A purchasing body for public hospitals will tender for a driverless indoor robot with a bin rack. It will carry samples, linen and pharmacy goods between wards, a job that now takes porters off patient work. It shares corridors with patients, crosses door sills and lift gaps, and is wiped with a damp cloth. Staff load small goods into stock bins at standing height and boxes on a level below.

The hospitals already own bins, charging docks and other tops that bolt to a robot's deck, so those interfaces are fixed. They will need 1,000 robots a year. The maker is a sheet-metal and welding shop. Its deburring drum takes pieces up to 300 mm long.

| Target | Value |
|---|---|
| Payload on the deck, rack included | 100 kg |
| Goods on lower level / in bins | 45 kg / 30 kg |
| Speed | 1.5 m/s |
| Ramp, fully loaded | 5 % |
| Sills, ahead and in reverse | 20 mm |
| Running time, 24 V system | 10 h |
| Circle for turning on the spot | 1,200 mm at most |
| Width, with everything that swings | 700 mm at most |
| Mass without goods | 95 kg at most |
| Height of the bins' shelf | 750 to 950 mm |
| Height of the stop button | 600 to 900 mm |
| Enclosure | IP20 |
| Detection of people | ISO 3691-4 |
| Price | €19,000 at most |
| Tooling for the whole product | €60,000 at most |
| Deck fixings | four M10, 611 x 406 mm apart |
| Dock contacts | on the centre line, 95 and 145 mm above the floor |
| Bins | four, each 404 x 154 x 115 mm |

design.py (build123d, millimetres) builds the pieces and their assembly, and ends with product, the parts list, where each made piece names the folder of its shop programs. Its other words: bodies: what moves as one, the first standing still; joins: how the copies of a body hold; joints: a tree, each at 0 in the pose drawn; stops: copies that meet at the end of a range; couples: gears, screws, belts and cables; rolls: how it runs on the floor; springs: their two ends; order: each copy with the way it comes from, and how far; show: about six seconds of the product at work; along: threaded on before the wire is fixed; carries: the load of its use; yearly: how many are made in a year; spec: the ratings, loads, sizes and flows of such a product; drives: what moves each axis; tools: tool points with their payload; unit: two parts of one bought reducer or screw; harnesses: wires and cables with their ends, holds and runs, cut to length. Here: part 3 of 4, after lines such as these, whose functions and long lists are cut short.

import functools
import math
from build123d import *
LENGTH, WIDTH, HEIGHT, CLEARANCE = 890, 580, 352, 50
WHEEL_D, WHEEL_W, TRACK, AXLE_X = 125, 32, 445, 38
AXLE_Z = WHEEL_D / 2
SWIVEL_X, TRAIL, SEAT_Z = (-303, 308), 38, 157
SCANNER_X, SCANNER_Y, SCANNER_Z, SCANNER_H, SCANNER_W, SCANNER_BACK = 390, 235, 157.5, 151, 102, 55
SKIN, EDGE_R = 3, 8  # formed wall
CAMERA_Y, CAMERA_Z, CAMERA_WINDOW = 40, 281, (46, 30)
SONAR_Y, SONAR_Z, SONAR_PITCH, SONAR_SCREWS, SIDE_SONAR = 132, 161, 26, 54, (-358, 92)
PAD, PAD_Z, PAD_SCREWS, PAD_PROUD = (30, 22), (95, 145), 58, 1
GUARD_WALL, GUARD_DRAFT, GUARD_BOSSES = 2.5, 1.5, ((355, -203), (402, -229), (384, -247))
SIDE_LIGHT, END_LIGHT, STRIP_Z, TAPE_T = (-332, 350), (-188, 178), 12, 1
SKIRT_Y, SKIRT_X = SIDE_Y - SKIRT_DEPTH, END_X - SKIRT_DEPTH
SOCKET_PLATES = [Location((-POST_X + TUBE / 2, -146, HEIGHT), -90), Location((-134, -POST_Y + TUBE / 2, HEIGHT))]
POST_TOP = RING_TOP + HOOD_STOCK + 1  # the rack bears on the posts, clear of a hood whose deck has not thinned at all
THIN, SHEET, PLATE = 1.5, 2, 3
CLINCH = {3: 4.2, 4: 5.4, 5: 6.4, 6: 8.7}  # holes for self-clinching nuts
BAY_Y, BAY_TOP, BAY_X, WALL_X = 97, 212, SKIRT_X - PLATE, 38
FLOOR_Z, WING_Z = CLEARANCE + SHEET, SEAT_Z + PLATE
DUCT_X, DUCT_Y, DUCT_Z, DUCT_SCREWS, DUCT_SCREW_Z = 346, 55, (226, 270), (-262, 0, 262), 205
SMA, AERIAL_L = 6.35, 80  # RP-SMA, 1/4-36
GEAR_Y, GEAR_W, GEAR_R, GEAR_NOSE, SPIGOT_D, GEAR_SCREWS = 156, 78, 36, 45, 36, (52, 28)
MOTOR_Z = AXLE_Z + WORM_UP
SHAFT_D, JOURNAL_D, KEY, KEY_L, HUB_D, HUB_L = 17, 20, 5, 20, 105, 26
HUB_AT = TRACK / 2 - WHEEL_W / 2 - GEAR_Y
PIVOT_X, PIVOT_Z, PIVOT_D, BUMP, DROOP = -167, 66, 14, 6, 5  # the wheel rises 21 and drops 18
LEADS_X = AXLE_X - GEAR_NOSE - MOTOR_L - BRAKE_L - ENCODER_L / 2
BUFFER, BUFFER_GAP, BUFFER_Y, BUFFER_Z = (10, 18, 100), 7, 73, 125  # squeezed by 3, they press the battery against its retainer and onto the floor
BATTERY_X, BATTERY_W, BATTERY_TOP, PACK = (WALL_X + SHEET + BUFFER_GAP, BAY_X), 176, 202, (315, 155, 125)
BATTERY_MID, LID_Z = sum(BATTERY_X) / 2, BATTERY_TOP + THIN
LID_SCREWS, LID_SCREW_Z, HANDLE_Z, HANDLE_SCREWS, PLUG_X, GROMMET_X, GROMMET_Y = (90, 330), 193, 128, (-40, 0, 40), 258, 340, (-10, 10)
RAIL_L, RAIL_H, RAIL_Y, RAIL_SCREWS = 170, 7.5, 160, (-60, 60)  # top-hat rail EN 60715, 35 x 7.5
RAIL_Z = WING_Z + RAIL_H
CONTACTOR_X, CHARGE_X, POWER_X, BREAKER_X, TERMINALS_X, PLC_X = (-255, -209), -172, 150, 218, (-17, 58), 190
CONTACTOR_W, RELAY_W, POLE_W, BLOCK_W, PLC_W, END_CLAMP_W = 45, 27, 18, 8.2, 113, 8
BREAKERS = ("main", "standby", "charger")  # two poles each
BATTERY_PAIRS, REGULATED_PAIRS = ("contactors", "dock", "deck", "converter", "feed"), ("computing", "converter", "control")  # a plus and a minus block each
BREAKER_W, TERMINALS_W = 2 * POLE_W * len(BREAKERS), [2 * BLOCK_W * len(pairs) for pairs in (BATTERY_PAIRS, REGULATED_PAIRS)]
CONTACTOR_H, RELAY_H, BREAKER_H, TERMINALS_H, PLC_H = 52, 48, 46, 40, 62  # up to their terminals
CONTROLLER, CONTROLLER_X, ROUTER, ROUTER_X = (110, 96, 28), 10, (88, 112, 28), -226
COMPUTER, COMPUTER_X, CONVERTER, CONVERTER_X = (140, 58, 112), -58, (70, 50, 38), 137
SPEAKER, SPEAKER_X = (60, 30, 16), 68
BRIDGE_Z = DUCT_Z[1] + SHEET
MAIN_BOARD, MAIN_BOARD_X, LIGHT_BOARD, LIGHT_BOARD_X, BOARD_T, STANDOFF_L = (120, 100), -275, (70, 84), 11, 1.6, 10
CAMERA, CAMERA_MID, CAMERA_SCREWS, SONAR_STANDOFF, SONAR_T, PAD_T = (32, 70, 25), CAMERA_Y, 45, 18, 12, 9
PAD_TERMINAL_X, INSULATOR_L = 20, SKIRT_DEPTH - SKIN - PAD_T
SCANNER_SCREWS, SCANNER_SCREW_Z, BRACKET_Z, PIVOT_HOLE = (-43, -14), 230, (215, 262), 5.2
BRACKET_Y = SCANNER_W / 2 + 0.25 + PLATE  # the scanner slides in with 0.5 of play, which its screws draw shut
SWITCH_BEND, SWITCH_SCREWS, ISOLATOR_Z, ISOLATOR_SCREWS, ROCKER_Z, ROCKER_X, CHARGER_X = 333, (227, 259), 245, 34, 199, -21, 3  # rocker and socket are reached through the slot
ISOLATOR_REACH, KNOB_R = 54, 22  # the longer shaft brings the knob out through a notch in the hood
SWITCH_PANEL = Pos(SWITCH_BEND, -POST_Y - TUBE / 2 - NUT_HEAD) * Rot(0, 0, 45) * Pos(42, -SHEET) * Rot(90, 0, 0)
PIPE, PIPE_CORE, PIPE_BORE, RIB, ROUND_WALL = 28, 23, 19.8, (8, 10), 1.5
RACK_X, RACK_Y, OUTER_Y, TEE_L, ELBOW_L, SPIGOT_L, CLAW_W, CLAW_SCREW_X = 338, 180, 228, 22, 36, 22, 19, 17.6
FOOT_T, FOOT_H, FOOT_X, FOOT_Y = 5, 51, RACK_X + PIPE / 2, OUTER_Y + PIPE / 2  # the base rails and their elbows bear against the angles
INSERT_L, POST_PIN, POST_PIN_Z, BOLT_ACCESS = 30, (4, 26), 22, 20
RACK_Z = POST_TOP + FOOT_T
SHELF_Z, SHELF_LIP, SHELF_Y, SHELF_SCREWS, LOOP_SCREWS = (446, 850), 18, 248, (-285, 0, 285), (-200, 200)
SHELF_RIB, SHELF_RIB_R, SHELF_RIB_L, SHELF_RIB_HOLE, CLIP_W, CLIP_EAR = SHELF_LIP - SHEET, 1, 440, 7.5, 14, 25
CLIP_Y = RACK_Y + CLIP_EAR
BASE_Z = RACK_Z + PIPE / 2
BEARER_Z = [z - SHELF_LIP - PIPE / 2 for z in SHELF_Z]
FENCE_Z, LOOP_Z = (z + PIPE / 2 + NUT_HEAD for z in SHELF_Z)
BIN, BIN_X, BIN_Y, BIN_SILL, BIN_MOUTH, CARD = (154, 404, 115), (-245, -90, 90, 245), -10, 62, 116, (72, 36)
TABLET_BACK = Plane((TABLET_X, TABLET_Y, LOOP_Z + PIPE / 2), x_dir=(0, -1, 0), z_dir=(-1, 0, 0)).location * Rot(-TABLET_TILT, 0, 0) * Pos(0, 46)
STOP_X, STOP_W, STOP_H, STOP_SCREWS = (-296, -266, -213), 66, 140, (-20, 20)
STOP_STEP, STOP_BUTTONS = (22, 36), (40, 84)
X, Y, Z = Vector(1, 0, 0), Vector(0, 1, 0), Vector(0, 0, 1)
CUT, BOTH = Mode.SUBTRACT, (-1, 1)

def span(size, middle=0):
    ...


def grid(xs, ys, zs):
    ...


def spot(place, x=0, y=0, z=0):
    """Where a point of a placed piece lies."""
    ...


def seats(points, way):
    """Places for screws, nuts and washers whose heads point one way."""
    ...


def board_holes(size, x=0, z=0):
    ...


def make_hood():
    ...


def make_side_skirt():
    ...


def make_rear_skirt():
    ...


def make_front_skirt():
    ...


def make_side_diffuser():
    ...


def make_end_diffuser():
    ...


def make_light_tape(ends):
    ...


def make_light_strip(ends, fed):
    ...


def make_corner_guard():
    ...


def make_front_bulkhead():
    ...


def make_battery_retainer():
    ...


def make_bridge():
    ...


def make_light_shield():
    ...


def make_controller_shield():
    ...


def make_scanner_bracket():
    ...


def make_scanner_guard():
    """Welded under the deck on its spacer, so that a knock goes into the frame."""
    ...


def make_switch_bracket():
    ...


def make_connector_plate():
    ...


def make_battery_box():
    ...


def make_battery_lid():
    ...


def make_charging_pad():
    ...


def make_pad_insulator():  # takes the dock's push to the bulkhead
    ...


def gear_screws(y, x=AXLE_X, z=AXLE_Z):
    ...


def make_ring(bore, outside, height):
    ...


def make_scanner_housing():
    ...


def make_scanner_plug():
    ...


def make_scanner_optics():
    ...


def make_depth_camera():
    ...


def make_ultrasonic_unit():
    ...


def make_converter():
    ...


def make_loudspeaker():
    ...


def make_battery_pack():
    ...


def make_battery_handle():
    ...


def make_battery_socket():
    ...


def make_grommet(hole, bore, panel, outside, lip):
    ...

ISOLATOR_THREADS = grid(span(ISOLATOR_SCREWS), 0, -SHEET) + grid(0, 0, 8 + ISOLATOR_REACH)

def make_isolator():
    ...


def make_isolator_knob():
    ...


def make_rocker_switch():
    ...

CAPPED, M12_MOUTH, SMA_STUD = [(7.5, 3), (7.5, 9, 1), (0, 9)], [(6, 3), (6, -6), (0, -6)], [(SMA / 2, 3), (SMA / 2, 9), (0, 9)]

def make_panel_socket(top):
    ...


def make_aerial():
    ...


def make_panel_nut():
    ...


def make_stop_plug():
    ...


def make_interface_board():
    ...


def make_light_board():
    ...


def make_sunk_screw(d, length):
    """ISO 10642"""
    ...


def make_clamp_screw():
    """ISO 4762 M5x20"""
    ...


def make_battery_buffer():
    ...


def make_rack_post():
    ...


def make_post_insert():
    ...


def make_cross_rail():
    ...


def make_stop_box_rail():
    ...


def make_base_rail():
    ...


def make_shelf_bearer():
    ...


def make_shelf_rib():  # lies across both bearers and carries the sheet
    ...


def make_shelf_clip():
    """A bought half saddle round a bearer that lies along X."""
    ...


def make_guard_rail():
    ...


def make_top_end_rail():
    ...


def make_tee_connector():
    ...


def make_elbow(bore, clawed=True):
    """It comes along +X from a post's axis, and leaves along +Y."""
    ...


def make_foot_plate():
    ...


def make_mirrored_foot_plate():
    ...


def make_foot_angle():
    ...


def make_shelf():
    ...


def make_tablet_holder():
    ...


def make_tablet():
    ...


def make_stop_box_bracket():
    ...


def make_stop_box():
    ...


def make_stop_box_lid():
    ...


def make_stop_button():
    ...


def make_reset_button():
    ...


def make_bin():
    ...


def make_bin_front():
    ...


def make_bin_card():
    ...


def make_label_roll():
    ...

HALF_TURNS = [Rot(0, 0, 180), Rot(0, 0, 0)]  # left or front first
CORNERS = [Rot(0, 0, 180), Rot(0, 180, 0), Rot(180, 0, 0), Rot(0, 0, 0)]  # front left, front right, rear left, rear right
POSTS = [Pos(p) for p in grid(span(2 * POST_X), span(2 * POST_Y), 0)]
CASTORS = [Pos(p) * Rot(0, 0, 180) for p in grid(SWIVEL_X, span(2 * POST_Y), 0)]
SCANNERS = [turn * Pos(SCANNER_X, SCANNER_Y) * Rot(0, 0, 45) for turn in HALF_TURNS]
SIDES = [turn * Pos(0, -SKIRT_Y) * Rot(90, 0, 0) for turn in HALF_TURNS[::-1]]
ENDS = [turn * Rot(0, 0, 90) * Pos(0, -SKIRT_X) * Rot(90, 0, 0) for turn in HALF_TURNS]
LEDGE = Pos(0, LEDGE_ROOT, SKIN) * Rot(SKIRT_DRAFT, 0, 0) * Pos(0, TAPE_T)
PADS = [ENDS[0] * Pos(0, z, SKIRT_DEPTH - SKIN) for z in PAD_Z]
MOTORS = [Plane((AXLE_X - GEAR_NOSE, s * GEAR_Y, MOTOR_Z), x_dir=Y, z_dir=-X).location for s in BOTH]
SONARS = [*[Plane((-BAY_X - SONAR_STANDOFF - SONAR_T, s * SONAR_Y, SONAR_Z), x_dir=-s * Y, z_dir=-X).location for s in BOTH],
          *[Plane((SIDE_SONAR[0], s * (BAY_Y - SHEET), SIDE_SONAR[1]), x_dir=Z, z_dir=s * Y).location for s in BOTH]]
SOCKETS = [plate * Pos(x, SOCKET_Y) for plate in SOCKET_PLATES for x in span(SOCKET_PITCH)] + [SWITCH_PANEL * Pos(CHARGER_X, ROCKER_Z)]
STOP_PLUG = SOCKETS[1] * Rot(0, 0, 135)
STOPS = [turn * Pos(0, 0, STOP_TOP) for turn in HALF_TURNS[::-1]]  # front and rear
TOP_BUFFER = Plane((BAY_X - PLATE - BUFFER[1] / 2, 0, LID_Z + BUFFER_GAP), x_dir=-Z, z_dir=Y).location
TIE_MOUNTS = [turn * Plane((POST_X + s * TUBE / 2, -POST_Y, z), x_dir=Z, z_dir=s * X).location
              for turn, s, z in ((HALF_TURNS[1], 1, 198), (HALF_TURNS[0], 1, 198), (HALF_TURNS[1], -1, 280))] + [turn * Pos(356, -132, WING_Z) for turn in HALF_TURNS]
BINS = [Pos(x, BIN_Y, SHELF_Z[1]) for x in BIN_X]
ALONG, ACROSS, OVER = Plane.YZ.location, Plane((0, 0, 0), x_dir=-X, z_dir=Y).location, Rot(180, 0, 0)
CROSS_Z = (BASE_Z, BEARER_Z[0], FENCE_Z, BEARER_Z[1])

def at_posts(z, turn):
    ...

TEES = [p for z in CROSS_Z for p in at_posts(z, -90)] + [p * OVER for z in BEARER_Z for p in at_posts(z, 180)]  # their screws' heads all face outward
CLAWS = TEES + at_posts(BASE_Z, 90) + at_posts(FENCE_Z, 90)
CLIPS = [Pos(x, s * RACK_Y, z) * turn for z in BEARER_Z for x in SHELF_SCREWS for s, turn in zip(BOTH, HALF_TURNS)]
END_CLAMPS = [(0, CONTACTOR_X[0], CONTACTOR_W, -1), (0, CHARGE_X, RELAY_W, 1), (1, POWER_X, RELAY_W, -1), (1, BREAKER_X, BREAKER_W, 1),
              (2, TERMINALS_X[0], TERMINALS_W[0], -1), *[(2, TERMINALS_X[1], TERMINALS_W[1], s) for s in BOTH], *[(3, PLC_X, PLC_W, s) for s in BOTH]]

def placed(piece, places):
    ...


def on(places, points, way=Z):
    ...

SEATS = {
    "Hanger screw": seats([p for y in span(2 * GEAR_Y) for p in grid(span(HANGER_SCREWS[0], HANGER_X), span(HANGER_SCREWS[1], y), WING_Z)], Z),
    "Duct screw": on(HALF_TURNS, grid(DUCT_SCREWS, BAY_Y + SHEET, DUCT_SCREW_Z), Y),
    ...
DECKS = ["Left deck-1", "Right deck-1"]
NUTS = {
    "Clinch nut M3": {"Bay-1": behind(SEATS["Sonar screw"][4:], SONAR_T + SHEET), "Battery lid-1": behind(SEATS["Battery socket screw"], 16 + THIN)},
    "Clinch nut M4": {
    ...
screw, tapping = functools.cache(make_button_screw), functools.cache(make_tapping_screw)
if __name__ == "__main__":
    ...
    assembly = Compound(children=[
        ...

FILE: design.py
        *placed(make_ring(3, 4.2, STANDOFF_L), board_holes(MAIN_BOARD, MAIN_BOARD_X, CLEARANCE) + board_holes(LIGHT_BOARD, LIGHT_BOARD_X, DUCT_Z[1])),  # Board standoff
        Pos(MAIN_BOARD_X, 0, CLEARANCE + STANDOFF_L) * make_interface_board(),  # Interface board-1
        Pos(LIGHT_BOARD_X, 0, DUCT_Z[1] + STANDOFF_L) * make_light_board(),  # Light board-1
        *placed(screw(3, 6), board_holes(MAIN_BOARD, MAIN_BOARD_X, CLEARANCE + STANDOFF_L + BOARD_T) + board_holes(LIGHT_BOARD, LIGHT_BOARD_X, DUCT_Z[1] + STANDOFF_L + BOARD_T)),  # Board screw
        Location() * make_bridge(),  # Bridge-1
        Pos(CONVERTER_X, 0, BRIDGE_Z) * Rot(0, 0, 90) * make_converter(),  # Converter-1
        Pos(SPEAKER_X, 0, BRIDGE_Z) * Rot(0, 0, 90) * make_loudspeaker(),  # Loudspeaker-1
        *placed(screw(4, 6), SEATS["Bridge screw"]),  # Bridge screw
        Location() * make_light_shield(),  # Light shield-1
        Location() * make_controller_shield(),  # Controller shield-1
        *placed(screw(4, 6), SEATS["Shield screw"]),  # Shield screw
        *placed(make_battery_buffer(), [*grid(WALL_X + SHEET, span(2 * BUFFER_Y), BUFFER_Z), TOP_BUFFER]),  # Battery buffer
        Location() * make_battery_box(),  # Battery box-1
        Pos(BATTERY_MID, 0, FLOOR_Z + THIN) * make_battery_pack(),  # Battery pack-1
        Location() * make_battery_lid(),  # Battery lid-1
        Pos(BATTERY_X[1], 0, HANDLE_Z) * make_battery_handle(),  # Battery handle-1
        *placed(screw(4, 6), SEATS["Box screw"]),  # Box screw
        Pos(PLUG_X, 0, LID_Z) * make_battery_socket(),  # Battery socket-1
        *placed(screw(3, 20), SEATS["Battery socket screw"]),  # Battery socket screw
        *placed(make_grommet(12, 8, THIN, 16, 2), grid(GROMMET_X, GROMMET_Y, LID_Z)),  # Lid grommet
        *placed(make_grommet(40, 32, SHEET, 48, 2.2), [p for s in BOTH for p in seats(grid(LEADS_X, s * BAY_Y, MOTOR_Z), s * Y)]),  # Motor grommet
        HALF_TURNS[0] * make_front_bulkhead(),  # Front bulkhead-1
        Location() * make_battery_retainer(),  # Battery retainer-1
        *placed(screw(5, 8), SEATS["Bulkhead screw"]),  # Bulkhead screw
        *placed(make_depth_camera(), [Pos(-SKIRT_X, s * CAMERA_MID, CAMERA_Z) for s in BOTH]),  # Depth camera
        *placed(screw(3, 6), seats(grid(-BAY_X, [y for s in BOTH for y in span(CAMERA_SCREWS, s * CAMERA_MID)], CAMERA_Z), X)),  # Camera screw
        *placed(make_ring(3, 4.2, SONAR_STANDOFF), on(SONARS[:2], grid(span(SONAR_SCREWS), 0, -SONAR_T - SONAR_STANDOFF))),  # Sonar standoff
        *placed(make_ultrasonic_unit(), SONARS),  # Ultrasonic unit
        *placed(screw(3, 16), SEATS["Sonar screw"]),  # Sonar screw
        *placed(make_scanner_housing(), SCANNERS),  # Scanner housing
        *placed(make_scanner_plug(), SCANNERS),  # Scanner system plug
        *placed(make_scanner_optics(), SCANNERS),  # Scanner optics
        *placed(make_scanner_bracket(), SCANNERS),  # Scanner bracket
        *placed(make_scanner_guard(), SCANNERS),  # Scanner guard
        *placed(screw(5, 10), [p for scanner in SCANNERS for s in BOTH for p in on([scanner], grid(SCANNER_SCREWS, s * BRACKET_Y, SCANNER_SCREW_Z), s * Y)]),  # Scanner screw
        *placed(screw(5, 8), SEATS["Scanner mount screw"]),  # Scanner mount screw
        Location() * make_switch_bracket(),  # Switch bracket-1
        *placed(screw(4, 16), SEATS["Switch bracket screw"]),  # Switch bracket screw
        SWITCH_PANEL * Pos(0, ISOLATOR_Z) * make_isolator(),  # Isolator-1
        SWITCH_PANEL * Pos(0, ISOLATOR_Z, ISOLATOR_REACH) * make_isolator_knob(),  # Isolator knob-1
        *placed(screw(4, 10), on([SWITCH_PANEL], grid(span(ISOLATOR_SCREWS), ISOLATOR_Z, 0) + grid(0, ISOLATOR_Z, 10 + ISOLATOR_REACH))),  # Isolator screw
        SWITCH_PANEL * Pos(ROCKER_X, ROCKER_Z) * make_rocker_switch(),  # Rocker switch-1
        *placed(make_connector_plate(), SOCKET_PLATES),  # Connector plate
        *placed(screw(4, 16), SEATS["Connector plate screw"]),  # Connector plate screw
        SOCKETS[0] * make_panel_socket(SMA_STUD),  # Aerial socket-1
        SOCKETS[1] * make_panel_socket(M12_MOUTH),  # Stop socket-1
        *placed(make_panel_socket(CAPPED), SOCKETS[2:]),  # Capped socket
        *placed(make_panel_nut(), on(SOCKETS, grid(0, 0, -SHEET), -Z)),  # Socket nut
        SOCKETS[0] * Pos(0, 0, 3) * make_aerial(),  # Aerial-1
        STOP_PLUG * make_stop_plug(),  # Stop plug-1
        *placed(make_side_skirt(), SIDES),  # Side skirt
        ENDS[0] * make_front_skirt(),  # Front skirt-1
        ENDS[1] * make_rear_skirt(),  # Rear skirt-1
        *placed(screw(5, 8), SEATS["Skirt screw"]),  # Skirt screw
        *placed(make_light_tape(SIDE_LIGHT), [side * LEDGE for side in SIDES]),  # Side foam tape
        *placed(make_light_tape(END_LIGHT), [end * LEDGE for end in ENDS]),  # End foam tape
        *placed(make_light_strip(SIDE_LIGHT, 1), [side * LEDGE for side in SIDES]),  # Side light strip
        *placed(make_light_strip(END_LIGHT, 0), [end * LEDGE for end in ENDS]),  # End light strip
        *placed(make_side_diffuser(), [side * LEDGE for side in SIDES]),  # Side diffuser
        *placed(make_end_diffuser(), [end * LEDGE for end in ENDS]),  # End diffuser
        *placed(make_charging_pad(), PADS),  # Charging pad
        *placed(make_sunk_screw(4, 10), on(PADS, grid(span(PAD_SCREWS), 0, SKIN))),  # Pad screw
        *placed(screw(4, 6), on(PADS, grid(PAD_TERMINAL_X, 0, -PAD_T), -Z)),  # Pad terminal screw
        *placed(make_pad_insulator(), on(PADS, grid(0, 0, -PAD_T))),  # Pad insulator
        *placed(screw(4, 10), seats(grid(-BAY_X, 0, PAD_Z), X)),  # Insulator screw
        *placed(make_corner_guard(), HALF_TURNS),  # Corner guard
        *placed(tapping(16), on(HALF_TURNS, [(*boss, SEAT_Z) for boss in GUARD_BOSSES], -Z)),  # Guard screw
        Location() * make_hood(),  # Hood-1
        *placed(make_foot_plate(), HALF_TURNS),  # Foot plate
        *placed(make_mirrored_foot_plate(), HALF_TURNS),  # Mirrored foot plate
        *placed(make_foot_angle(), [Pos(0, 0, POST_TOP + FOOT_H / 2) * corner * Pos(FOOT_X, FOOT_Y) for corner in CORNERS]),  # Foot angle
        *placed(screw(10, 25), [post * Pos(0, 0, RACK_Z) for post in POSTS]),  # Deck bolt
        *placed(make_rack_post(), grid(span(2 * RACK_X), span(2 * RACK_Y), 0)),  # Rack post
        *placed(make_post_insert(), grid(span(2 * RACK_X), span(2 * RACK_Y), RACK_Z)),  # Post insert
        *placed(make_ring(2.4, *POST_PIN), seats(grid(span(2 * RACK_X), span(2 * RACK_Y, -POST_PIN[1] / 2), RACK_Z + POST_PIN_Z), Y)),  # Post pin
        *placed(make_sunk_screw(5, 20), seats(grid(span(2 * RACK_X), span(2 * RACK_Y), POST_TOP), -Z)),  # Post screw
        *placed(make_tee_connector(), TEES),  # Tee connector
        *placed(make_clamp_screw(), on(CLAWS, grid(CLAW_SCREW_X, CLAW_W / 2, 0), Y)),  # Clamp screw
        *placed(make_cross_rail(), [Pos(x, 0, z) * ACROSS for z in CROSS_Z[:3] for x in span(2 * RACK_X)]),  # Cross rail
        *placed(make_stop_box_rail(), [Pos(x, 0, BEARER_Z[1]) * ACROSS for x in span(2 * RACK_X)]),  # Stop box rail
        *placed(make_base_rail(), [Pos(p) * ALONG for p in grid(0, span(2 * OUTER_Y), BASE_Z)]),  # Base rail
        *placed(make_elbow(PIPE_BORE), at_posts(BASE_Z, 90)),  # Base elbow
        *placed(make_shelf_bearer(), [Pos(0, y, z) * ALONG for z in BEARER_Z for y in span(2 * RACK_Y)]),  # Shelf bearer
        *placed(make_shelf(), grid(0, 0, SHELF_Z)),  # Shelf
        *placed(make_ring(5, 7.1, SHELF_LIP), [p for z in SHELF_Z for p in seats(grid(SHELF_SCREWS, span(2 * CLIP_Y), z), -Z)]),  # Shelf standoff
        *placed(make_shelf_rib(), [(x, 0, z - SHEET - SHELF_RIB / 2) for z in SHELF_Z for x in SHELF_SCREWS]),  # Shelf rib
        *placed(make_shelf_clip(), CLIPS),  # Shelf clip
        *placed(screw(5, 10), on(CLIPS, grid(0, CLIP_EAR, PIPE / 2 - THIN), -Z)),  # Shelf screw
        *placed(make_guard_rail(), [Pos(0, y, z) * ALONG for z in (FENCE_Z, LOOP_Z) for y in span(2 * OUTER_Y)]),  # Guard rail
        *placed(screw(4, 16), SEATS["Guard rail screw"]),  # Guard rail screw
        *placed(make_elbow(PIPE - 2 * ROUND_WALL), at_posts(FENCE_Z, 90)),  # Guard elbow
        *placed(make_elbow(PIPE - 2 * ROUND_WALL, False), at_posts(LOOP_Z, 90)),  # Top elbow
        *placed(make_top_end_rail(), [Pos(-RACK_X, 0, LOOP_Z) * ACROSS, Pos(RACK_X, 0, LOOP_Z) * OVER * ACROSS]),  # Top end rail
        Location() * make_tablet_holder(),  # Tablet holder-1
        *placed(screw(4, 16), SEATS["Holder screw"][:2]),  # Holder screw
        *placed(screw(4, 8), SEATS["Holder screw"][2:]),  # Holder foot screw
        TABLET_BACK * make_tablet(),  # Tablet-1
        *placed(screw(4, 10), on([TABLET_BACK], grid(span(50), 30, -PLATE), -Z)),  # Tablet screw
        *placed(make_stop_box_bracket(), HALF_TURNS[::-1]),  # Stop box bracket
        *placed(tapping(13), on(STOPS, grid(-RACK_X, STOP_SCREWS, 0), -Z)),  # Stop bracket screw
        *placed(make_stop_box(), STOPS),  # Stop box
        *placed(make_stop_box_lid(), STOPS),  # Stop box lid
        *placed(make_stop_button(), on(STOPS, grid(STOP_X[0], 0, -STOP_BUTTONS[0]), -X)),  # Emergency stop button
        *placed(make_reset_button(), on(STOPS, grid(STOP_X[0], 0, -STOP_BUTTONS[1]), -X)),  # Reset button
        *placed(screw(4, 12), on(STOPS, grid(STOP_X[2] - 25, STOP_SCREWS, PLATE))),  # Stop box screw
        *placed(make_bin(), BINS),  # Bin
        *placed(make_bin_front(), BINS),  # Bin front
        *placed(make_bin_card(), BINS),  # Bin card
        BINS[0] * Pos(-5, 76 - BIN[1] / 2, 70) * ALONG * make_label_roll(),  # Label roll-1
    ])


# ---- The product: its pieces
def made(material, finish, *names, **more):
    return {name: {"folder": name.lower().replace(" ", "_"), "material": material, "finish": finish, **more} for name in names}


def bought(name, material, finish, grams, **more):
    return {"bought": name, "material": material, "finish": finish, "grams": grams, **more}


def standard(size, *names):
    return {name: {"bought": size} for name in names}


def tapped(d, starts, way, depth, male=False):
    pitch = {3: 0.5, 4: 0.7, 5: 0.8, SMA: 0.7, 8: 1.25, 12: 1.75, 16: 1.5}[d]
    return [{"male": male, "d": d, "pitch": pitch, "from": start, "to": Vector(start) + way * depth} for start in starts]


def each(name, last, first=1):
    return [f"{name}-{k}" for k in range(first, last + 1)]


def nth(name, k, count):
    """The k-th set of so many copies."""
    return each(name, k * count, (k - 1) * count + 1)


BLACK, ZINC, ALUMINIUM, WHITE, GREY, BLUE, YELLOW = "black paint", "zinc steel", "aluminium", "white plastic", "#6f737c plastic", "#2458e6 plastic", "#e8d020 plastic"
GEAR_MOTOR = "brushed DC gear motor 24 V 200 W 3450 rpm, right-angle worm gearbox 15:1, 6 N m, spring-applied brake 0.4 N m 24 V 6 W with hand release, encoder 512 lines RS-422"
CASTOR = "swivel castor 125 x 32, moulded fork, stem M12 x 25, 100 kg"
SCANNER = "safety laser scanner 270 degrees, 24 V 6 W, 102 x 106 x 152"
STOP_BOX = "emergency stop station, 40 mm head, 2 NC, with reset button and two cable glands"
ISOLATOR = "rotary battery isolator switch, 2-pole, 48 V 100 A, with shaft extension"
BIN_NAME = "shelf bin 400 x 150 x 115 with clear front and card"
CLAW_THREAD = tapped(5, grid(CLAW_SCREW_X, -0.5, 0), -Y, CLAW_W / 2 - 0.5)
PIECES = {
    **made("mild steel S235", BLACK, "Bay", "Cross wall", "Left deck", "Right deck", "Castor block", "Upright", "Load post", "Side tube", "End tube",
           "Drive hanger", "Arm cheek", "Spring seat", "Scanner bracket", "Scanner guard", "Connector plate",
           "Battery guide", "Skirt stay", "Scanner post", "Guard spacer", "Arm tie"),
    **made("acetal (POM)", "black plastic", "Spring cup"),
    **made("steel DC01", ZINC, "Front bulkhead", "Battery retainer", "Switch bracket", "Battery box", "Battery lid"),
    **made("free-cutting steel 11SMnPb30", ZINC, "Pivot pin", "Guide rod"),
    **made("spring steel", "blackened steel", "Drive spring"),
    **made("aluminium 6061-T6", "black anodised aluminium", "Wheel hub"),
    **made("TPU", "#2f6fb8 plastic", "Tyre"),
    **made("aluminium 5052-H32", ALUMINIUM, "Cable duct", "Duct strap", "Bridge", "Light shield", "Controller shield", "Shelf", "Tablet holder", "Stop box bracket"),
    **made("aluminium 6063-T6", ALUMINIUM, "Rack post", "Cross rail", "Stop box rail", "Base rail", "Shelf bearer", "Shelf rib", "Guard rail", "Top end rail"),
    **made("stainless steel 304", "stainless steel", "Foot plate", "Mirrored foot plate", "Foot angle", "Gearbox shim"),
    **made("ABS", WHITE, "Hood", "Side skirt", "Front skirt", "Rear skirt"),
    **made("ABS", "black plastic", "Corner guard"),
    **made("PC", "#6fd8ff plastic", "Side diffuser", "End diffuser"),
    **made("copper", "nickel", "Charging pad"),
    **made("FR4", "green", "Interface board", "Light board"),
    "Castor stem": bought(CASTOR, "steel", ZINC, 150, threads=tapped(12, grid(0, 0, SEAT_Z), Z, 25, True)),
    "Castor fork": bought(CASTOR, "PA6-GF30", GREY, 300),
    "Castor wheel": bought(CASTOR, "PA6", "#5f636b plastic", 400),
    "Gearbox housing": bought(GEAR_MOTOR, ALUMINIUM, "dark grey paint", 560, threads=[t for s in BOTH for t in tapped(5, gear_screws(s * GEAR_W / 2, 0, 0), -s * Y, 13)]),
    "Output shaft": bought(GEAR_MOTOR, "steel", "steel", 480, threads=tapped(8, grid(0, 0, HUB_AT + HUB_L - 0.5), -Z, 18)),
    "Output bearing": bought(GEAR_MOTOR, "steel", "steel", 69),
    "Shaft seal": bought(GEAR_MOTOR, "rubber NBR", "black rubber", 5),
    "Gearbox cap": bought(GEAR_MOTOR, "rubber NBR", "black rubber", 5),
    "Motor stator": bought(GEAR_MOTOR, "steel", BLACK, 1600),
    "Motor rotor": bought(GEAR_MOTOR, "steel", "copper", 1150),
    "Rotor bearing": bought(GEAR_MOTOR, "steel", "steel", 12),
    "Motor brake": bought(GEAR_MOTOR, "steel", ZINC, 350),
    "Motor encoder": bought(GEAR_MOTOR, "PA6", "black plastic", 50),
    "Bump stop": bought("conical hollow rubber buffer 34 / 25 x 38, for a 14 mm rod", "rubber NR", "black rubber", 24),
    "Pivot bush": bought("flanged plain bush 14 x 16 x 6, flange 22, plastic", "acetal (POM)", "dark grey plastic", 1),
    "Wheel key": bought("parallel key DIN 6885 A 5 x 5 x 20", "steel", "steel", 4),
    "Wheel washer": bought("large washer ISO 7094 M8, 9 x 28 x 3", "steel", ZINC, 13),
    "Droop washer": bought("large washer ISO 7094 M8, 9 x 28 x 3", "steel", ZINC, 13),
    "Mounting rail": bought("top-hat rail EN 60715, 35 x 7.5 x 170", "steel", ZINC, 57),
    "End clamp": bought("snap-on end clamp with steel claws, for 35 mm top-hat rail, 8 wide", "PA6", "grey plastic", 12),
    "Contactor": bought("safety contactor, 2-pole, 24 V DC 60 A with mirror contact, coil 3 W", "PA6", "light grey plastic", 320),
    "Charge relay": bought("charge relay, 1-pole, 24 V DC 40 A, with reverse-current block and fused sense output, on a rail socket", "PA6", "dark grey plastic", 130),
    "Power relay": bought("latching impulse relay, 2-pole, 24 V DC 60 A, wide-range coil, on a rail socket", "PA6", WHITE, 140),
    "Circuit breaker": bought("2-pole circuit breakers 60 V DC on a 2-pole busbar: main 30 A, standby 3 A, charger 20 A, with transient suppressor", "PA6", WHITE, 720),
    "Terminal row": bought("row of 10 push-in terminal blocks 6 mm2, with a plus and a minus bridge; fuses: deck 3 A, converter 8 A", "PA6", "grey plastic", 180),
    "Regulated terminal row": bought("row of 6 push-in terminal blocks 6 mm2, with a plus and a minus bridge; fuse: control 2.5 A fast", "PA6", "orange plastic", 100),
    "Safety controller": bought("modular safety PLC 24 V 6 W, with 2 A safe outputs, speed monitor, passive encoder splitter and Ethernet gateway", "PC", YELLOW, 750),
    "Motor controller": bought("two-channel brushed DC motor controller 24 V, 2 x 30 A, encoder inputs, USB", ALUMINIUM, "black anodised aluminium", 420),
    "Access point": bought("wireless access point 2.4 and 5 GHz, 24 V 5 W, Ethernet switch", "ABS", WHITE, 220),
    "Computer": bought("fanless embedded PC 24 V 30 W", ALUMINIUM, ALUMINIUM, 1200),
    "Converter": bought("regulated DC-DC converter 24 V 5 A", ALUMINIUM, ALUMINIUM, 260),
    "Loudspeaker": bought("boxed loudspeaker 60 x 30, 8 ohm, 2 W", "ABS", "black plastic", 30),
    "Battery pack": bought("lithium NMC battery pack 24 V 50 Ah, 315 x 155 x 125, with BMS protection, fuse, thermistor and isolated CAN", "PVC", "blue plastic", 8000),
    "Battery handle": bought("folding chest handle 100 mm", "steel", "chrome", 130),
    "Battery socket": bought("two-pole battery connector SB50, 50 A", "PC", "blue plastic", 35),
    "Lid grommet": bought("rubber grommet for a 12 mm hole, 12 x 8, 1.5 mm panel", "rubber", "white rubber", 1, flexible=True),
    "Motor grommet": bought("rubber grommet for a 40 mm hole, 40 x 32, 2 mm panel", "rubber", "black rubber", 5, flexible=True),
    "Side foam tape": bought("double-sided acrylic foam tape 1 mm, 682 long", "foam", "white rubber", 14),
    "End foam tape": bought("double-sided acrylic foam tape 1 mm, 366 long", "foam", "white rubber", 8),
    "Side light strip": bought("addressable RGB LED strip 24 V 5 W, 682 long", "PET", WHITE, 18),
    "End light strip": bought("addressable RGB LED strip 24 V 3 W, 366 long", "PET", WHITE, 10),
    "Depth camera": bought("stereo depth camera 70 x 25 x 32, USB, 5 V 2 W", ALUMINIUM, "black plastic", 72, threads=tapped(3, grid(0, span(CAMERA_SCREWS), 0), -X, 5)),
    "Ultrasonic unit": bought("twin ultrasonic range sensor 5 V 15 mA in its holder", "ABS", "black plastic", 25),
    "Scanner housing": bought(SCANNER, ALUMINIUM, "#e8d020 paint", 850,
            threads=[t for s in BOTH for t in tapped(5, grid(SCANNER_SCREWS, s * SCANNER_W / 2, SCANNER_SCREW_Z), -s * Y, 9)]),
    "Scanner system plug": bought(SCANNER, "PC", "black plastic", 150),
    "Scanner optics": bought(SCANNER, "PC", "black plastic", 200),
    "Isolator": bought(ISOLATOR, "PA6", "black plastic", 130, threads=tapped(4, ISOLATOR_THREADS, -Z, 10)),
    "Isolator knob": bought(ISOLATOR, "PA6", "red plastic", 25),
    "Rocker switch": bought("rocker switch 21 x 15, cut-out 19.2 x 13, 1-pole, 10 A, 24 V", "PA6", "red plastic", 5),
    "Stop socket": bought("panel socket M12, 8 pins, thread M16 x 1.5", "brass", "black plastic", 18, threads=tapped(16, grid(0, 0, 0), -Z, 14, True)),

    "Aerial socket": bought("panel feed-through RP-SMA, thread M16 x 1.5", "brass", "black plastic", 18,
            threads=tapped(16, grid(0, 0, 0), -Z, 14, True) + tapped(SMA, grid(0, 0, 3), Z, 6, True)),
    "Aerial": bought("rod aerial 2.4 and 5 GHz, RP-SMA, 80 long", "ABS", "black plastic", 9, threads=tapped(SMA, grid(0, 0, 0), Z, 7)),
    "Capped socket": bought("panel socket with dust cap, thread M16 x 1.5", "brass", "black plastic", 20, threads=tapped(16, grid(0, 0, 0), -Z, 14, True)),
    "Socket nut": bought("panel nut M16 x 1.5", "brass", "nickel", 3, threads=tapped(16, grid(0, 0, 0), Z, 3)),
    "Stop plug": bought("angled cable plug M12, 8 pins", "PA6", "black plastic", 20),
    "Rivet nut": bought("blind rivet nut M4, flat head, sheet 0.5-3, steel", ZINC, ZINC, 1.4, threads=tapped(4, grid(0, 0, -5.5), -Z, 4.5)),
    "Edge trim": bought("rubber edge trim for 2 mm sheet, 178 long", "rubber", "black rubber", 2),
    "Tie mount": bought("self-adhesive cable tie mount 19 x 19", "PA6", "black plastic", 1),
    "Battery buffer": bought("self-adhesive EPDM foam strip 100 x 18 x 10", "foam", "black rubber", 3),
    "Pad insulator": bought("standoff insulator M4, male and female, 17 x 30, brass inserts", "PBT-GF30", "red plastic", 14,
            threads=tapped(4, grid(0, 0, 0), Z, 6, True) + tapped(4, grid(0, 0, -INSULATOR_L), Z, 9)),
    "Post insert": bought("knurled tube insert 19.8 x 30, M5, with cross hole", ALUMINIUM, ALUMINIUM, 23, threads=tapped(5, grid(0, 0, 0), Z, 19)),
    "Post pin": bought("spring pin ISO 8752 4 x 26", "spring steel", "blackened steel", 2),
    "Shelf clip": bought("half saddle for 28 mm rack tube, 14 x 1.5", "steel", ZINC, 13),
    "Tee connector": bought("die-cast tee clamp for 28 mm ribbed tube", ALUMINIUM, ALUMINIUM, 28, threads=CLAW_THREAD),
    "Base elbow": bought("die-cast elbow clamp for 28 mm ribbed tube", ALUMINIUM, ZINC, 70, threads=CLAW_THREAD),
    "Guard elbow": bought("die-cast elbow clamp from ribbed to round 28 mm tube", ALUMINIUM, ZINC, 70, threads=CLAW_THREAD),
    "Top elbow": bought("die-cast elbow clamp for 28 mm round tube, with its screws", ALUMINIUM, ZINC, 70),
    "Tablet": bought("8 inch tablet with its own battery, in a mounting case with brass inserts", "ABS", "#8a8d90 plastic", 420, threads=tapped(4, grid(span(50), 30, 0), Z, 8.5)),
    "Stop box": bought(STOP_BOX, "PC", "black plastic", 170, threads=tapped(4, grid(STOP_X[2] - 25, STOP_SCREWS, 0), -Z, 11)),
    "Stop box lid": bought(STOP_BOX, "PC", YELLOW, 60),
    "Emergency stop button": bought(STOP_BOX, "PA6", "red plastic", 45),
    "Reset button": bought(STOP_BOX, "PA6", "blue plastic", 25),
    "Bin": bought(BIN_NAME, "PP", BLUE, 400),
    "Bin front": bought(BIN_NAME, "PS", "clear", 12),
    "Bin card": bought(BIN_NAME, "card", WHITE, 1),
    "Label roll": bought("roll of labels 136 x 70", "card", WHITE, 450, prop=True),
    # Machine screws go in with medium threadlocker, or with a nylon patch where they touch plastics; it is listed as no join
    **standard("ISO7380 M3x6", "Board screw", "Camera screw"),
    **standard("ISO7380 M3x16", "Sonar screw"),
    **standard("ISO7380 M3x20", "Battery socket screw"),
    **standard("ISO7380 M4x6", "Duct screw", "Strap foot screw", "Rail screw", "Bridge screw", "Shield screw", "Box screw", "Pad terminal screw"),
    **standard("ISO7380 M4x8", "Unit screw", "Holder foot screw"),
    **standard("ISO7380 M4x10", "Insulator screw", "Isolator screw", "Tablet screw"),
    **standard("ISO7380 M4x12", "Stop box screw"),
    **standard("ISO7380 M4x16", "Strap screw", "Switch bracket screw", "Connector plate screw", "Guard rail screw", "Holder screw"),
    **standard("ISO7380 M5x8", "Bulkhead screw", "Skirt screw", "Scanner mount screw"),
    **standard("ISO7380 M5x10", "Scanner screw", "Shelf screw"),
    **standard("ISO7380 M5x16", "Gearbox screw"),
    **standard("ISO7380 M6x12", "Hanger screw"),
    **standard("ISO7380 M8x12", "Pivot screw"),
    **standard("ISO7380 M8x16", "Rod screw", "Wheel screw"),
    **standard("ISO7380 M10x25", "Deck bolt"),
    **standard("ISO4762 M5x20", "Clamp screw"),
    **standard("ISO10642 M4x10", "Pad screw"),
    **standard("ISO10642 M5x20", "Post screw"),
    **standard("TAPPING 4.2x13", "Stop bracket screw"),
    **standard("TAPPING 4.2x16", "Guard screw"),
    **{f"Clinch nut M{d}": {"bought": f"CLINCH M{d}"} for d in CLINCH},
    **standard("STUD M4x10", "Computer stud"),
    **standard("ISO10511 M4", "Computer nut"),
    **standard("STANDOFF M3x10", "Board standoff"),
    **standard("STANDOFF M3x18", "Sonar standoff"),
    **standard("STANDOFF M5x18", "Shelf standoff"),
}

# ---- What moves
HANDS = {1: "left", 2: "right"}
CASTOR_NAMES = {1: "front left", 2: "front right", 3: "rear left", 4: "rear right"}
FOOT_PLATES = ["Foot plate-1", "Mirrored foot plate-1", "Mirrored foot plate-2", "Foot plate-2"]
CROSS_RAILS = each("Cross rail", 6) + each("Stop box rail", 2)
CLAWED = each("Tee connector", 24) + each("Base elbow", 4) + each("Guard elbow", 4)
SKIRTS = ["Side skirt-1", "Side skirt-2", "Front skirt-1", "Rear skirt-1"]
SOCKET_NAMES = ["Aerial socket-1", "Stop socket-1", *each("Capped socket", 3)]
TAPES, STRIPS, DIFFUSERS = (each(f"Side {name}", 2) + each(f"End {name}", 2) for name in ("foam tape", "light strip", "diffuser"))
RAIL_UNITS = [["Contactor-1", "Contactor-2", "Charge relay-1"], ["Power relay-1", "Circuit breaker-1"], ["Terminal row-1", "Regulated terminal row-1"], ["Safety controller-1"]]


def motor_case(k):
    return [f"{name}-{k}" for name in ("Gearbox housing", "Shaft seal", "Gearbox cap", "Motor stator", "Motor brake", "Motor encoder")] + nth("Output bearing", k,
            2) + nth("Rotor bearing", k, 3)


def hinge(name, on_body, at, axis, **more):
    return {"name": name, "type": "hinge", "on": on_body, "moves": name, "at": at, "axis": axis, **more}


BODIES, JOINTS = {"chassis": []}, []
for k, hand in HANDS.items():
    BODIES[f"{hand} arm"] = [*nth("Arm cheek", k, 2), f"Spring seat-{k}", f"Spring cup-{k}", f"Arm tie-{k}", *nth("Pivot bush", k, 2), *nth("Gearbox shim", k, 2), *motor_case(k), *nth("Gearbox screw", k, 8)]
    BODIES[f"{hand} wheel"] = [f"{name}-{k}" for name in ("Output shaft", "Wheel key", "Wheel hub", "Tyre", "Wheel washer", "Wheel screw")]
    BODIES[f"{hand} rotor"] = [f"Motor rotor-{k}"]
    JOINTS += [hinge(f"{hand} arm", "chassis", (PIVOT_X, BOTH[k - 1] * GEAR_Y, PIVOT_Z), -Y, range=[-DROOP, BUMP]),
               hinge(f"{hand} wheel", f"{hand} arm", (AXLE_X, BOTH[k - 1] * TRACK / 2, AXLE_Z), Y),
               hinge(f"{hand} rotor", f"{hand} arm", MOTORS[k - 1].position, X)]
for k, corner in CASTOR_NAMES.items():
    BODIES[f"{corner} swivel"], BODIES[f"{corner} castor"] = [f"Castor fork-{k}"], [f"Castor wheel-{k}"]
    JOINTS += [hinge(f"{corner} swivel", "chassis", spot(CASTORS[k - 1], z=SEAT_Z - 12), Z),
            hinge(f"{corner} castor", f"{corner} swivel", spot(CASTORS[k - 1], TRAIL, 0, AXLE_Z), Y)]


# ---- What holds
def joined(how, firsts, seconds):
    """Pairs in turn; the shorter list starts again."""
    return [[first, seconds[k % len(seconds)], how] for k, first in enumerate(firsts)]


def twice(names):
    return [name for name in names for _ in BOTH]


SET_NUTS = [(f"{kind}-{k}", host, place) for kind, hosts in NUTS.items()
            for k, (host, place) in enumerate([(host, place) for host in hosts for place in hosts[host]], 1)]
JOINS = [
    # MAG welds in the frame and the arms, TIG in the rack's feet
    *joined("weld", ["Cross wall-1", *DECKS, *each("Battery guide", 2)], ["Bay-1"]),
    *joined("weld", each("Castor block", 4) + each("Skirt stay", 4) + each("Scanner post", 2) + each("Guard spacer", 2), DECKS),
    *joined("weld", each("Scanner post", 2), ["Upright-1", "Upright-4"]),
    *joined("weld", each("Scanner guard", 2), each("Guard spacer", 2)),
    *joined("weld", each("Castor block", 4) + each("Load post", 4), each("Upright", 4)),
    *joined("weld", each("Load post", 4), each("Side tube", 2)),
    *joined("weld", each("Load post", 4), twice(each("End tube", 2))),
    *joined("weld", each("Arm cheek", 4) * 2, twice(each("Spring seat", 2) + each("Arm tie", 2))),
    *joined("weld", each("Foot angle", 4), FOOT_PLATES),
    *[[nut, host, "crimp" if nut.startswith("Rivet") else "press"] for nut, host, _ in SET_NUTS],
    *joined("press", each("Computer stud", 4), ["Bay-1"]),
    *joined("press", each("Pivot bush", 4), each("Arm cheek", 4)),
    *joined("press", each("Board standoff", 8), ["Bay-1"] * 4 + ["Bridge-1"] * 4),
    *joined("press", each("Sonar standoff", 4), ["Front bulkhead-1"]),
    *joined("press", each("Shelf standoff", 12), ["Shelf-1"] * 6 + ["Shelf-2"] * 6),
    *joined("press", each("Post insert", 4) + each("Post pin", 4), each("Rack post", 4)),
    *joined("press", each("Bump stop", 2), each("Guide rod", 2)),
    ["Stop plug-1", "Stop socket-1", "press"],  # held by its M12 coupling nut
    *joined("overmould", each("Tyre", 2), each("Wheel hub", 2)),
    *[[unit, rail, "snap"] for units, rail in zip(RAIL_UNITS, each("Mounting rail", 4)) for unit in units],
    *joined("snap", each("End clamp", len(END_CLAMPS)), [f"Mounting rail-{rail + 1}" for rail, *_ in END_CLAMPS]),
    ["Rocker switch-1", "Switch bracket-1", "snap"],
    *joined("glue", SKIRTS + STRIPS + DIFFUSERS, TAPES),
    ["Battery pack-1", "Battery box-1", "glue"],  # on foam tape
    *joined("glue", each("Battery buffer", 3), ["Cross wall-1", "Cross wall-1", "Battery retainer-1"]),
    *joined("glue", each("Tie mount", 5), ["Upright-3", "Upright-2", "Upright-3", *DECKS[::-1]]),
    *joined("clamp", CLAWED, each("Rack post", 4)),
    *joined("clamp", each("Tee connector", 24), twice(CROSS_RAILS) + each("Shelf bearer", 2) * 2 + each("Shelf bearer", 4, 3) * 2),
    *joined("clamp", each("Base elbow", 4), each("Base rail", 2)),
    *joined("clamp", each("Guard elbow", 4), each("Guard rail", 2)),
    *joined("clamp", each("Top elbow", 4) * 2, each("Guard rail", 4, 3) * 2 + twice(each("Top end rail", 2))),
    ["Battery box-1", "Bay-1", "rests"],
    *[["Hood-1", tube, "rests"] for tube in each("Side tube", 2) + each("End tube", 2)],
    *joined("rests", each("Bin", 4), ["Shelf-2"]),
    ["Label roll-1", "Bin-1", "rests"],
]


# ---- Order of assembly
def put(names, way=None, travel=40):
    step = {"put": [names] if isinstance(names, str) else names}
    return step if way is None else {**step, "from": way, "travel": travel}


def from_side(names, side):
    """In through the frame's open side, then down."""
    return {"put": names, "path": [Z * 60, Y * side * 140]}


def group(name, *steps):
    return {"group": name, "steps": list(steps)}


def nut_steps(*hosts):
    return [put(nut, Plane(place).z_dir, 12) for nut, host, place in SET_NUTS if host in hosts]


def with_nuts(host, *more):
    """A piece with its nuts set, as a group of its own name."""
    return group(host, put(host), *nut_steps(host), *more)


def drive_steps(k):
    hand, out = HANDS[k], BOTH[k - 1] * Y
    pair = lambda name: [put(copy, t * Y) for copy, t in zip(nth(name, k, 2), BOTH)]
    return [
        group(f"{hand} drive wheel", put(f"Wheel hub-{k}"), {"put": [f"Tyre-{k}"], "in_place": "poured"}),  # injected round the primed hub
        with_nuts(f"Drive hanger-{k}"),
        group(f"{hand} drive", put(f"Spring seat-{k}"), *pair("Arm cheek"), put(f"Arm tie-{k}", Z), *pair("Pivot bush"),
              put([*motor_case(k), f"Output shaft-{k}", f"Motor rotor-{k}"], -Z, 120), put(nth("Gearbox shim", k, 2), Z, 100),
              put(nth("Gearbox screw", 2 * k - 1, 4), -Y), put(nth("Gearbox screw", 2 * k, 4), Y),
              put(f"Wheel key-{k}", Z), put(f"@{hand} drive wheel", out), put(f"Wheel washer-{k}", out), put(f"Wheel screw-{k}", out),
              *pair("Pivot pin"), put(f"@Drive hanger-{k}", Z, 110), *pair("Pivot screw"), put(f"Spring cup-{k}", Z, 60), put(f"Drive spring-{k}", Z, 60)),
        put(f"Guide rod-{k}", -Z, 120), put(f"Rod screw-{k + 2}", Z), put(f"Bump stop-{k}", -Z, 120),
        put(f"@{hand} drive", -Z, 150), put(nth("Hanger screw", k, 4), Z), put(f"Droop washer-{k}", -Z), put(f"Rod screw-{k}", -Z)]


def bracket_steps(k):
    out = Plane(SCANNERS[k - 1]).x_dir
    return [with_nuts(f"Scanner bracket-{k}"), put(f"@Scanner bracket-{k}", out, 80), put(nth("Scanner mount screw", k, 4), -out)]


def scanner_steps(k):
    frame = Plane(SCANNERS[k - 1])
    return [put([f"Scanner {part}-{k}" for part in ("housing", "system plug", "optics")], frame.x_dir, 120),
            put(nth("Scanner screw", 2 * k - 1, 2), -frame.y_dir), put(nth("Scanner screw", 2 * k, 2), frame.y_dir)]


def skirt_steps(k):
    return [put(SKIRTS[k]), put(TAPES[k], Z), put(STRIPS[k], Z), put(DIFFUSERS[k], Z)]


def clamp_screws(connectors):
    return [put(f"Clamp screw-{k + 1}", Plane(CLAWS[k]).y_dir, 22) for k in map(CLAWED.index, connectors)]


def rail_steps(name, rail, ends, way):
    """A rail with its two connectors, slid down the posts onto the jig's height blocks and clamped there."""
    return [group(name, put(rail), put(ends[0], -way), put(ends[1], way)), put(f"@{name}", Z, 520), *clamp_screws(ends)]


def cross_steps(level):
    return [step for k in (2 * level - 1, 2 * level) for step in rail_steps(f"cross rail {k}", CROSS_RAILS[k - 1], nth("Tee connector", k, 2), Y)]


def shelf_steps(k, *fence):
    tees = nth("Tee connector", 4 + k, 4)
    return [group(f"shelf {k}", put(f"Shelf-{k}"), *nut_steps(f"Shelf-{k}"), put(nth("Shelf standoff", k, 6), Z), put(nth("Shelf rib", k, 3), -Z),
                  put(nth("Shelf bearer", k, 2), -Z), put(nth("Shelf clip", k, 6), -Z), put(nth("Shelf screw", k, 6), -Z),
                  put(tees[:2], -X), put(tees[2:], X), *fence, put(nth("Guard rail screw", k, 4), -Z)), put(f"@shelf {k}", Z, 520), *clamp_screws(tees)]


PANEL_OUT, TABLET_OUT = Plane(SWITCH_PANEL).z_dir, Plane(TABLET_BACK).z_dir
# The rack is built on a jig, and goes on and off the robot as one, by its four deck bolts.
RACK_STEPS = [
    *[step for k, plate in enumerate(FOOT_PLATES, 1) for step in (
        group(f"foot {k}", put(plate), put(f"Foot angle-{k}", Z, 60)),
        group(f"post {k}", put(f"Rack post-{k}"), put(f"Post insert-{k}", -Z), put(f"Post pin-{k}", Y), put(f"@foot {k}", -Z, 60), put(f"Post screw-{k}", -Z)), put(f"@post {k}", Z))],
    *cross_steps(1), *[step for k in HANDS for step in rail_steps(f"base rail {k}", f"Base rail-{k}", each("Base elbow", 4)[k - 1::2], X)], *cross_steps(2),
    *map(with_nuts, each("Guard rail", 4)),
    *shelf_steps(1, put("@Guard rail-1", Z), put("@Guard rail-2", Z), put(each("Guard elbow", 2), -X), put(each("Guard elbow", 4, 3), X)), *clamp_screws(each("Guard elbow", 4)),
    *cross_steps(3), *cross_steps(4),
    *[step for k in (1, 2) for step in (
        group(f"stop box {k}", put([f"Stop box-{k}", f"Stop box lid-{k}", f"Emergency stop button-{k}", f"Reset button-{k}"]), put(f"Stop box bracket-{k}", Z),
              put(nth("Stop box screw", k, 2), Z)),
        put(f"@stop box {k}", -Z), put(nth("Stop bracket screw", k, 2), -Z, 16))],
    *[group(f"top end {k}", put(f"Top end rail-{k}"), *nut_steps(f"Top end rail-{k}"), put(f"Top elbow-{2 * k - 1}", -Y), put(f"Top elbow-{2 * k}", Y)) for k in (1, 2)],
    *shelf_steps(2, put("@Guard rail-3", Z), put("@Guard rail-4", Z), put("@top end 1", -X), put("@top end 2", X)),
    put("Tablet holder-1", -X), put(each("Holder screw", 2) + each("Holder foot screw", 2), -X), put("Tablet-1", TABLET_OUT), put(each("Tablet screw", 2), -TABLET_OUT, 20),
]
ORDER = [
    put("Bay-1"), *nut_steps("Bay-1"), put(each("Board standoff", 4) + each("Computer stud", 4), -Z), *map(with_nuts, DECKS),
    put("Battery guide-1", Y), put("Battery guide-2", -Y), put("Cross wall-1", Z, 200), put(f"@{DECKS[0]}", -Y), put(f"@{DECKS[1]}", Y),
    put(each("Skirt stay", 4) + each("Guard spacer", 2), -Z), put(each("Scanner guard", 2), -Z),
    put(each("Castor block", 4), Z), put(each("Upright", 4), Z), put(each("Load post", 4), Z), put(each("Side tube", 2), Z), put(each("End tube", 2), Z),
    *[put(f"Scanner post-{k}", Plane(place).x_dir, 120) for k, place in enumerate(SCANNERS, 1)],
    *nut_steps("Upright-3", "End tube-1", "End tube-2", "Side tube-1"), put(each("Battery buffer", 2), X), put("Motor grommet-1", Y), put("Motor grommet-2", -Y),
    *[put(f"Tie mount-{k}", Plane(place).z_dir, 10) for k, place in enumerate(TIE_MOUNTS, 1)],
    put("Corner guard-1", Y - X, 80), put("Corner guard-2", X - Y, 80), put(each("Guard screw", 6), -Z),
    *[put([f"Castor {part}-{k}" for part in ("stem", "fork", "wheel")], -Z, 120) for k in CASTOR_NAMES],
    *drive_steps(1), *drive_steps(2), *bracket_steps(1), *bracket_steps(2),
    put("Computer-1", Z, 320), put(each("Computer nut", 4), Z), put("Interface board-1", -X, 200), put(each("Board screw", 4), Z),
    put("Ultrasonic unit-3", Y), put(each("Sonar screw", 6, 5), Y), put("Ultrasonic unit-4", -Y), put(each("Sonar screw", 8, 7), -Y),
    from_side(each("Mounting rail", 2), -1), from_side(each("Mounting rail", 4, 3), 1), put(each("Rail screw", 8), Z), {"put": RAIL_UNITS[3], "path": [Z * 12, Y * -17, Z * 200]},
    *[step for k, s in enumerate(BOTH, 1) for step in (with_nuts(f"Cable duct-{k}", put(nth("Edge trim", k, 6), -s * Y, 12)), put(f"@Cable duct-{k}", X, 740))],
    put(each("Duct screw", 3), -Y), put(each("Duct screw", 6, 4), Y),
    *[put(nth(name, k, 2), BOTH[k - 1] * X) for k in (1, 2) for name in ("Duct strap", "Strap screw")], put(each("Strap foot screw", 4), Z),
    from_side(RAIL_UNITS[0] + RAIL_UNITS[1], -1), from_side(RAIL_UNITS[2], 1), from_side(each("End clamp", 4), -1), from_side(each("End clamp", 9, 5), 1),
    from_side(["Motor controller-1"], -1), from_side(each("Unit screw", 4), -1), from_side(["Access point-1"], 1), from_side(each("Unit screw", 8, 5), 1),
    group("bridge", put("Bridge-1"), *nut_steps("Bridge-1"), put(each("Board standoff", 8, 5), -Z), put("Light board-1", Z), put(each("Board screw", 8, 5), Z),
          put(["Converter-1", "Loudspeaker-1"], Z), put(each("Bridge screw", 8), Z)),
    put("@bridge", Z, 100), put(each("Bridge screw", 12, 9), Z),
    with_nuts("Battery lid-1"), with_nuts("Battery retainer-1", put("Battery buffer-3", -Z)),
    group("battery", put("Battery box-1"), *nut_steps("Battery box-1"), put("Battery handle-1", X), put(each("Box screw", 7, 5), X), put("Battery pack-1", Z, 170), put("@Battery lid-1", Z),
          put(each("Box screw", 2), -Y), put(each("Box screw", 4, 3), Y), put(each("Lid grommet", 2), Z), put("Battery socket-1", Z),
          put(each("Battery socket screw", 2), Z)),
    put("@battery", X, 360), {"put": ["@Battery retainer-1"], "path": [Z * 4, X * 40]}, put(each("Bulkhead screw", 8, 5), X),
    group("bulkhead", put("Front bulkhead-1"), *nut_steps("Front bulkhead-1"), put(each("Sonar standoff", 4), X), put(each("Depth camera", 2), -X), put(each("Camera screw", 4), X)),
    put("@bulkhead", -X), put(each("Bulkhead screw", 4), -X), put(each("Ultrasonic unit", 2), -X), put(each("Sonar screw", 4), -X),
    *scanner_steps(1), *scanner_steps(2),
    group("switches", put("Switch bracket-1"), put("Isolator-1", -PANEL_OUT), put(each("Isolator screw", 2), PANEL_OUT),
            put(["Isolator knob-1", "Rocker switch-1"], PANEL_OUT),
          put("Isolator screw-3", PANEL_OUT), put("Capped socket-3", PANEL_OUT), put("Socket nut-5", -PANEL_OUT)),
    put("@switches", X, 90), put(each("Switch bracket screw", 2), -Y),
    put(each("Connector plate", 2), Z), {"put": each("Connector plate screw", 2), "path": [X * 55, Z * 50]},
    {"put": each("Connector plate screw", 4, 3), "path": [Y * 55, Z * 50]},
    put(SOCKET_NAMES[:4], Z), {"put": each("Socket nut", 4), "path": [Z * -20, Y * 90, Z * 60]},
    group("skirt 3", *skirt_steps(2), put(each("Charging pad", 2), X, 60), put(each("Pad screw", 4), -X), put(each("Pad terminal screw", 2) + each("Pad insulator", 2), X)),
    *[group(f"skirt {k + 1}", *skirt_steps(k)) for k in (0, 1, 3)],
    put("@skirt 1", -Y, 60), put(each("Skirt screw", 3), -Y), put("@skirt 2", Y, 60), put(each("Skirt screw", 6, 4), Y),
    put("@skirt 3", -X, 60), put(each("Skirt screw", 8, 7), -X), put(each("Insulator screw", 2), X), put("@skirt 4", X, 60), put(each("Skirt screw", 10, 9), X),
    put("Light shield-1", Z, 100), {"put": ["Controller shield-1"], "path": [Z * 20, Y * -160]}, put(each("Shield screw", 4), Z),
    put("Hood-1", Z, 180),
    put(["Aerial-1", "Stop plug-1"], Z),
    *[step for step in RACK_STEPS if "group" in step], group("rack", *[step for step in RACK_STEPS if "put" in step]), put("@rack", Z, 100), put(each("Deck bolt", 4), Z, 150),
    *[put([f"Bin-{k}", f"Bin front-{k}", f"Bin card-{k}"], Z, 130) for k in range(1, 5)], put("Label roll-1", Z, 130),
]


# ---- Wiring
# Battery rail, 21 to 29.4 V, 30 A: pack, plug, isolator, main breaker, power relay, grey terminal row. Plus lies before minus along every row.
# The plus pad feeds that row through the charge relay, which closes only when the interface board senses the dock's voltage, and blocks the way back.
# The minus pad goes straight to the row, and is the return of that sensing. The pack's CAN port is isolated, so its ground carries no battery current.
# The isolator feeds the breakers' busbar; the charging socket and the standby rail leave their own breakers on the other side, so that a flat robot takes a charge.
# Drive rail, 24 V, 17 A: grey row, two contactors in series, motor controller; each motor takes 9 A, and 26 A at peak.
# Regulated rail, 24 V, 5 A: converter, orange terminal row, computer (5 V for the cameras), access point, light board, the motor controller's logic,
# and the safety controller with the scanners, encoders, contactor coils and brake coils; these last two branches lie behind a fuse of 2.5 A.
# Standby rail, 24 V, 3 A: breaker, interface board (5 V for the sonars, relay coils). The rocker switch makes that board latch the power relay.
# The encoders go straight to the safety controller, whose passive splitter hands them on. Stop button and scanners make it drop both contactors and both brakes.
# The amps below are each run's most. The mean draw is 96 W: computer 20, scanners 12, brakes 12, safety controller 6, contactors 6, lights 4, access point 3
# and logic 2, through a converter of 90%; the interface board 2; and 22 for driving 20 km in 10 hours.
def terminals(copy, at, out=Z, row=X, pitch=8, by="ferrule"):
    return {"on": copy, "by": by, "at": at, "out": out, "row": row, "pitch": pitch}


def plug(copy, by, at, out=Z, row=X):
    return {"on": copy, "by": by, "at": at, "out": out, "row": row, "keyed": "marked sleeve, and cut to length"}


def header(board, reference):
    return {"board": f"{board} board-1", "ref": reference, "keyed": "marked sleeve, and cut to length"}


def shoulder(copy, x, y, height, pitch=8):
    return terminals(copy, (x, y, RAIL_Z + height), pitch=pitch)


WIRED_AFTER = "Socket nut-4"


def harness(name, first, second, via, after=WIRED_AFTER, **conductors):
    holds = {f"tie {k}": v for k, v in enumerate(via) if isinstance(v, dict)}
    lengths = iter(FREE_LENGTHS.get(name, [0] * (len(holds) + 1)))
    run = ["a", next(lengths)]
    for k, v in enumerate(via):
        run += [f"tie {k}", next(lengths)] if isinstance(v, dict) else [v]
    tied = {"cover": "ties"} if len(conductors.get("wires", ())) > 2 else {}
    return {"name": name, "after": after, "ends": {"a": first, "b": second}, "holds": holds, "runs": [{"via": run + ["b"], **tied}], **conductors}


def wires(size, amps, *cores):
    """Single wires from pin to like pin; a core is a net and a colour."""
    return {"wires": [[core.split()[0], f"a.{k}", f"b.{k}", f"{size} {core.split()[1]}", amps] for k, core in enumerate(cores, 1)]}


def pair(net, mm2, amps):
    return wires(f"{mm2} mm2", amps, f"{net} red", "GND black")


def cable(kind, d, amps, *nets, contacts=range(1, 9)):
    colours = "brown blue white green yellow grey pink red".split()
    cores = {"cores": [[net, str(k), str(k), colour, amps] for k, net, colour in zip(contacts, nets, colours)]} if nets else {"amps": amps}
    return {"cables": [{"kind": kind, "d": d, "from": "a", "to": "b", **cores}]}


def row_pair(k, name, side=-1):
    """A pair of blocks of the battery's row (0) or the regulated row (1), on its inner (-1) or outer (1) shoulder."""
    copy, pairs = (("Terminal row-1", BATTERY_PAIRS), ("Regulated terminal row-1", REGULATED_PAIRS))[k]
    return shoulder(copy, TERMINALS_X[k] - TERMINALS_W[k] / 2 + (2 * pairs.index(name) + 1) * BLOCK_W, RAIL_Y + side * 30, TERMINALS_H, BLOCK_W)


def breaker(name, y):
    return shoulder("Circuit breaker-1", BREAKER_X - BREAKER_W / 2 + (2 * BREAKERS.index(name) + 1) * POLE_W, y, BREAKER_H, POLE_W)


def plc_side(by, y, z):
    return plug("Safety controller-1", by, (PLC_X - PLC_W / 2, y, z), -X, Y)


def plc(x, y=RAIL_Y - 36):
    return shoulder("Safety controller-1", x, y, PLC_H, 2.6)


def controller(x, y, pitch=7):
    return terminals("Motor controller-1", (x, y, WING_Z + CONTROLLER[2]), row=Y, pitch=pitch)


def computer(by, x, y, row=X):
    return plug("Computer-1", by, (x, y, FLOOR_Z + COMPUTER[2]), row=row)


def router(by, y):
    return plug("Access point-1", by, (ROUTER_X + ROUTER[0] / 2, y, WING_Z + 16), X, Y)
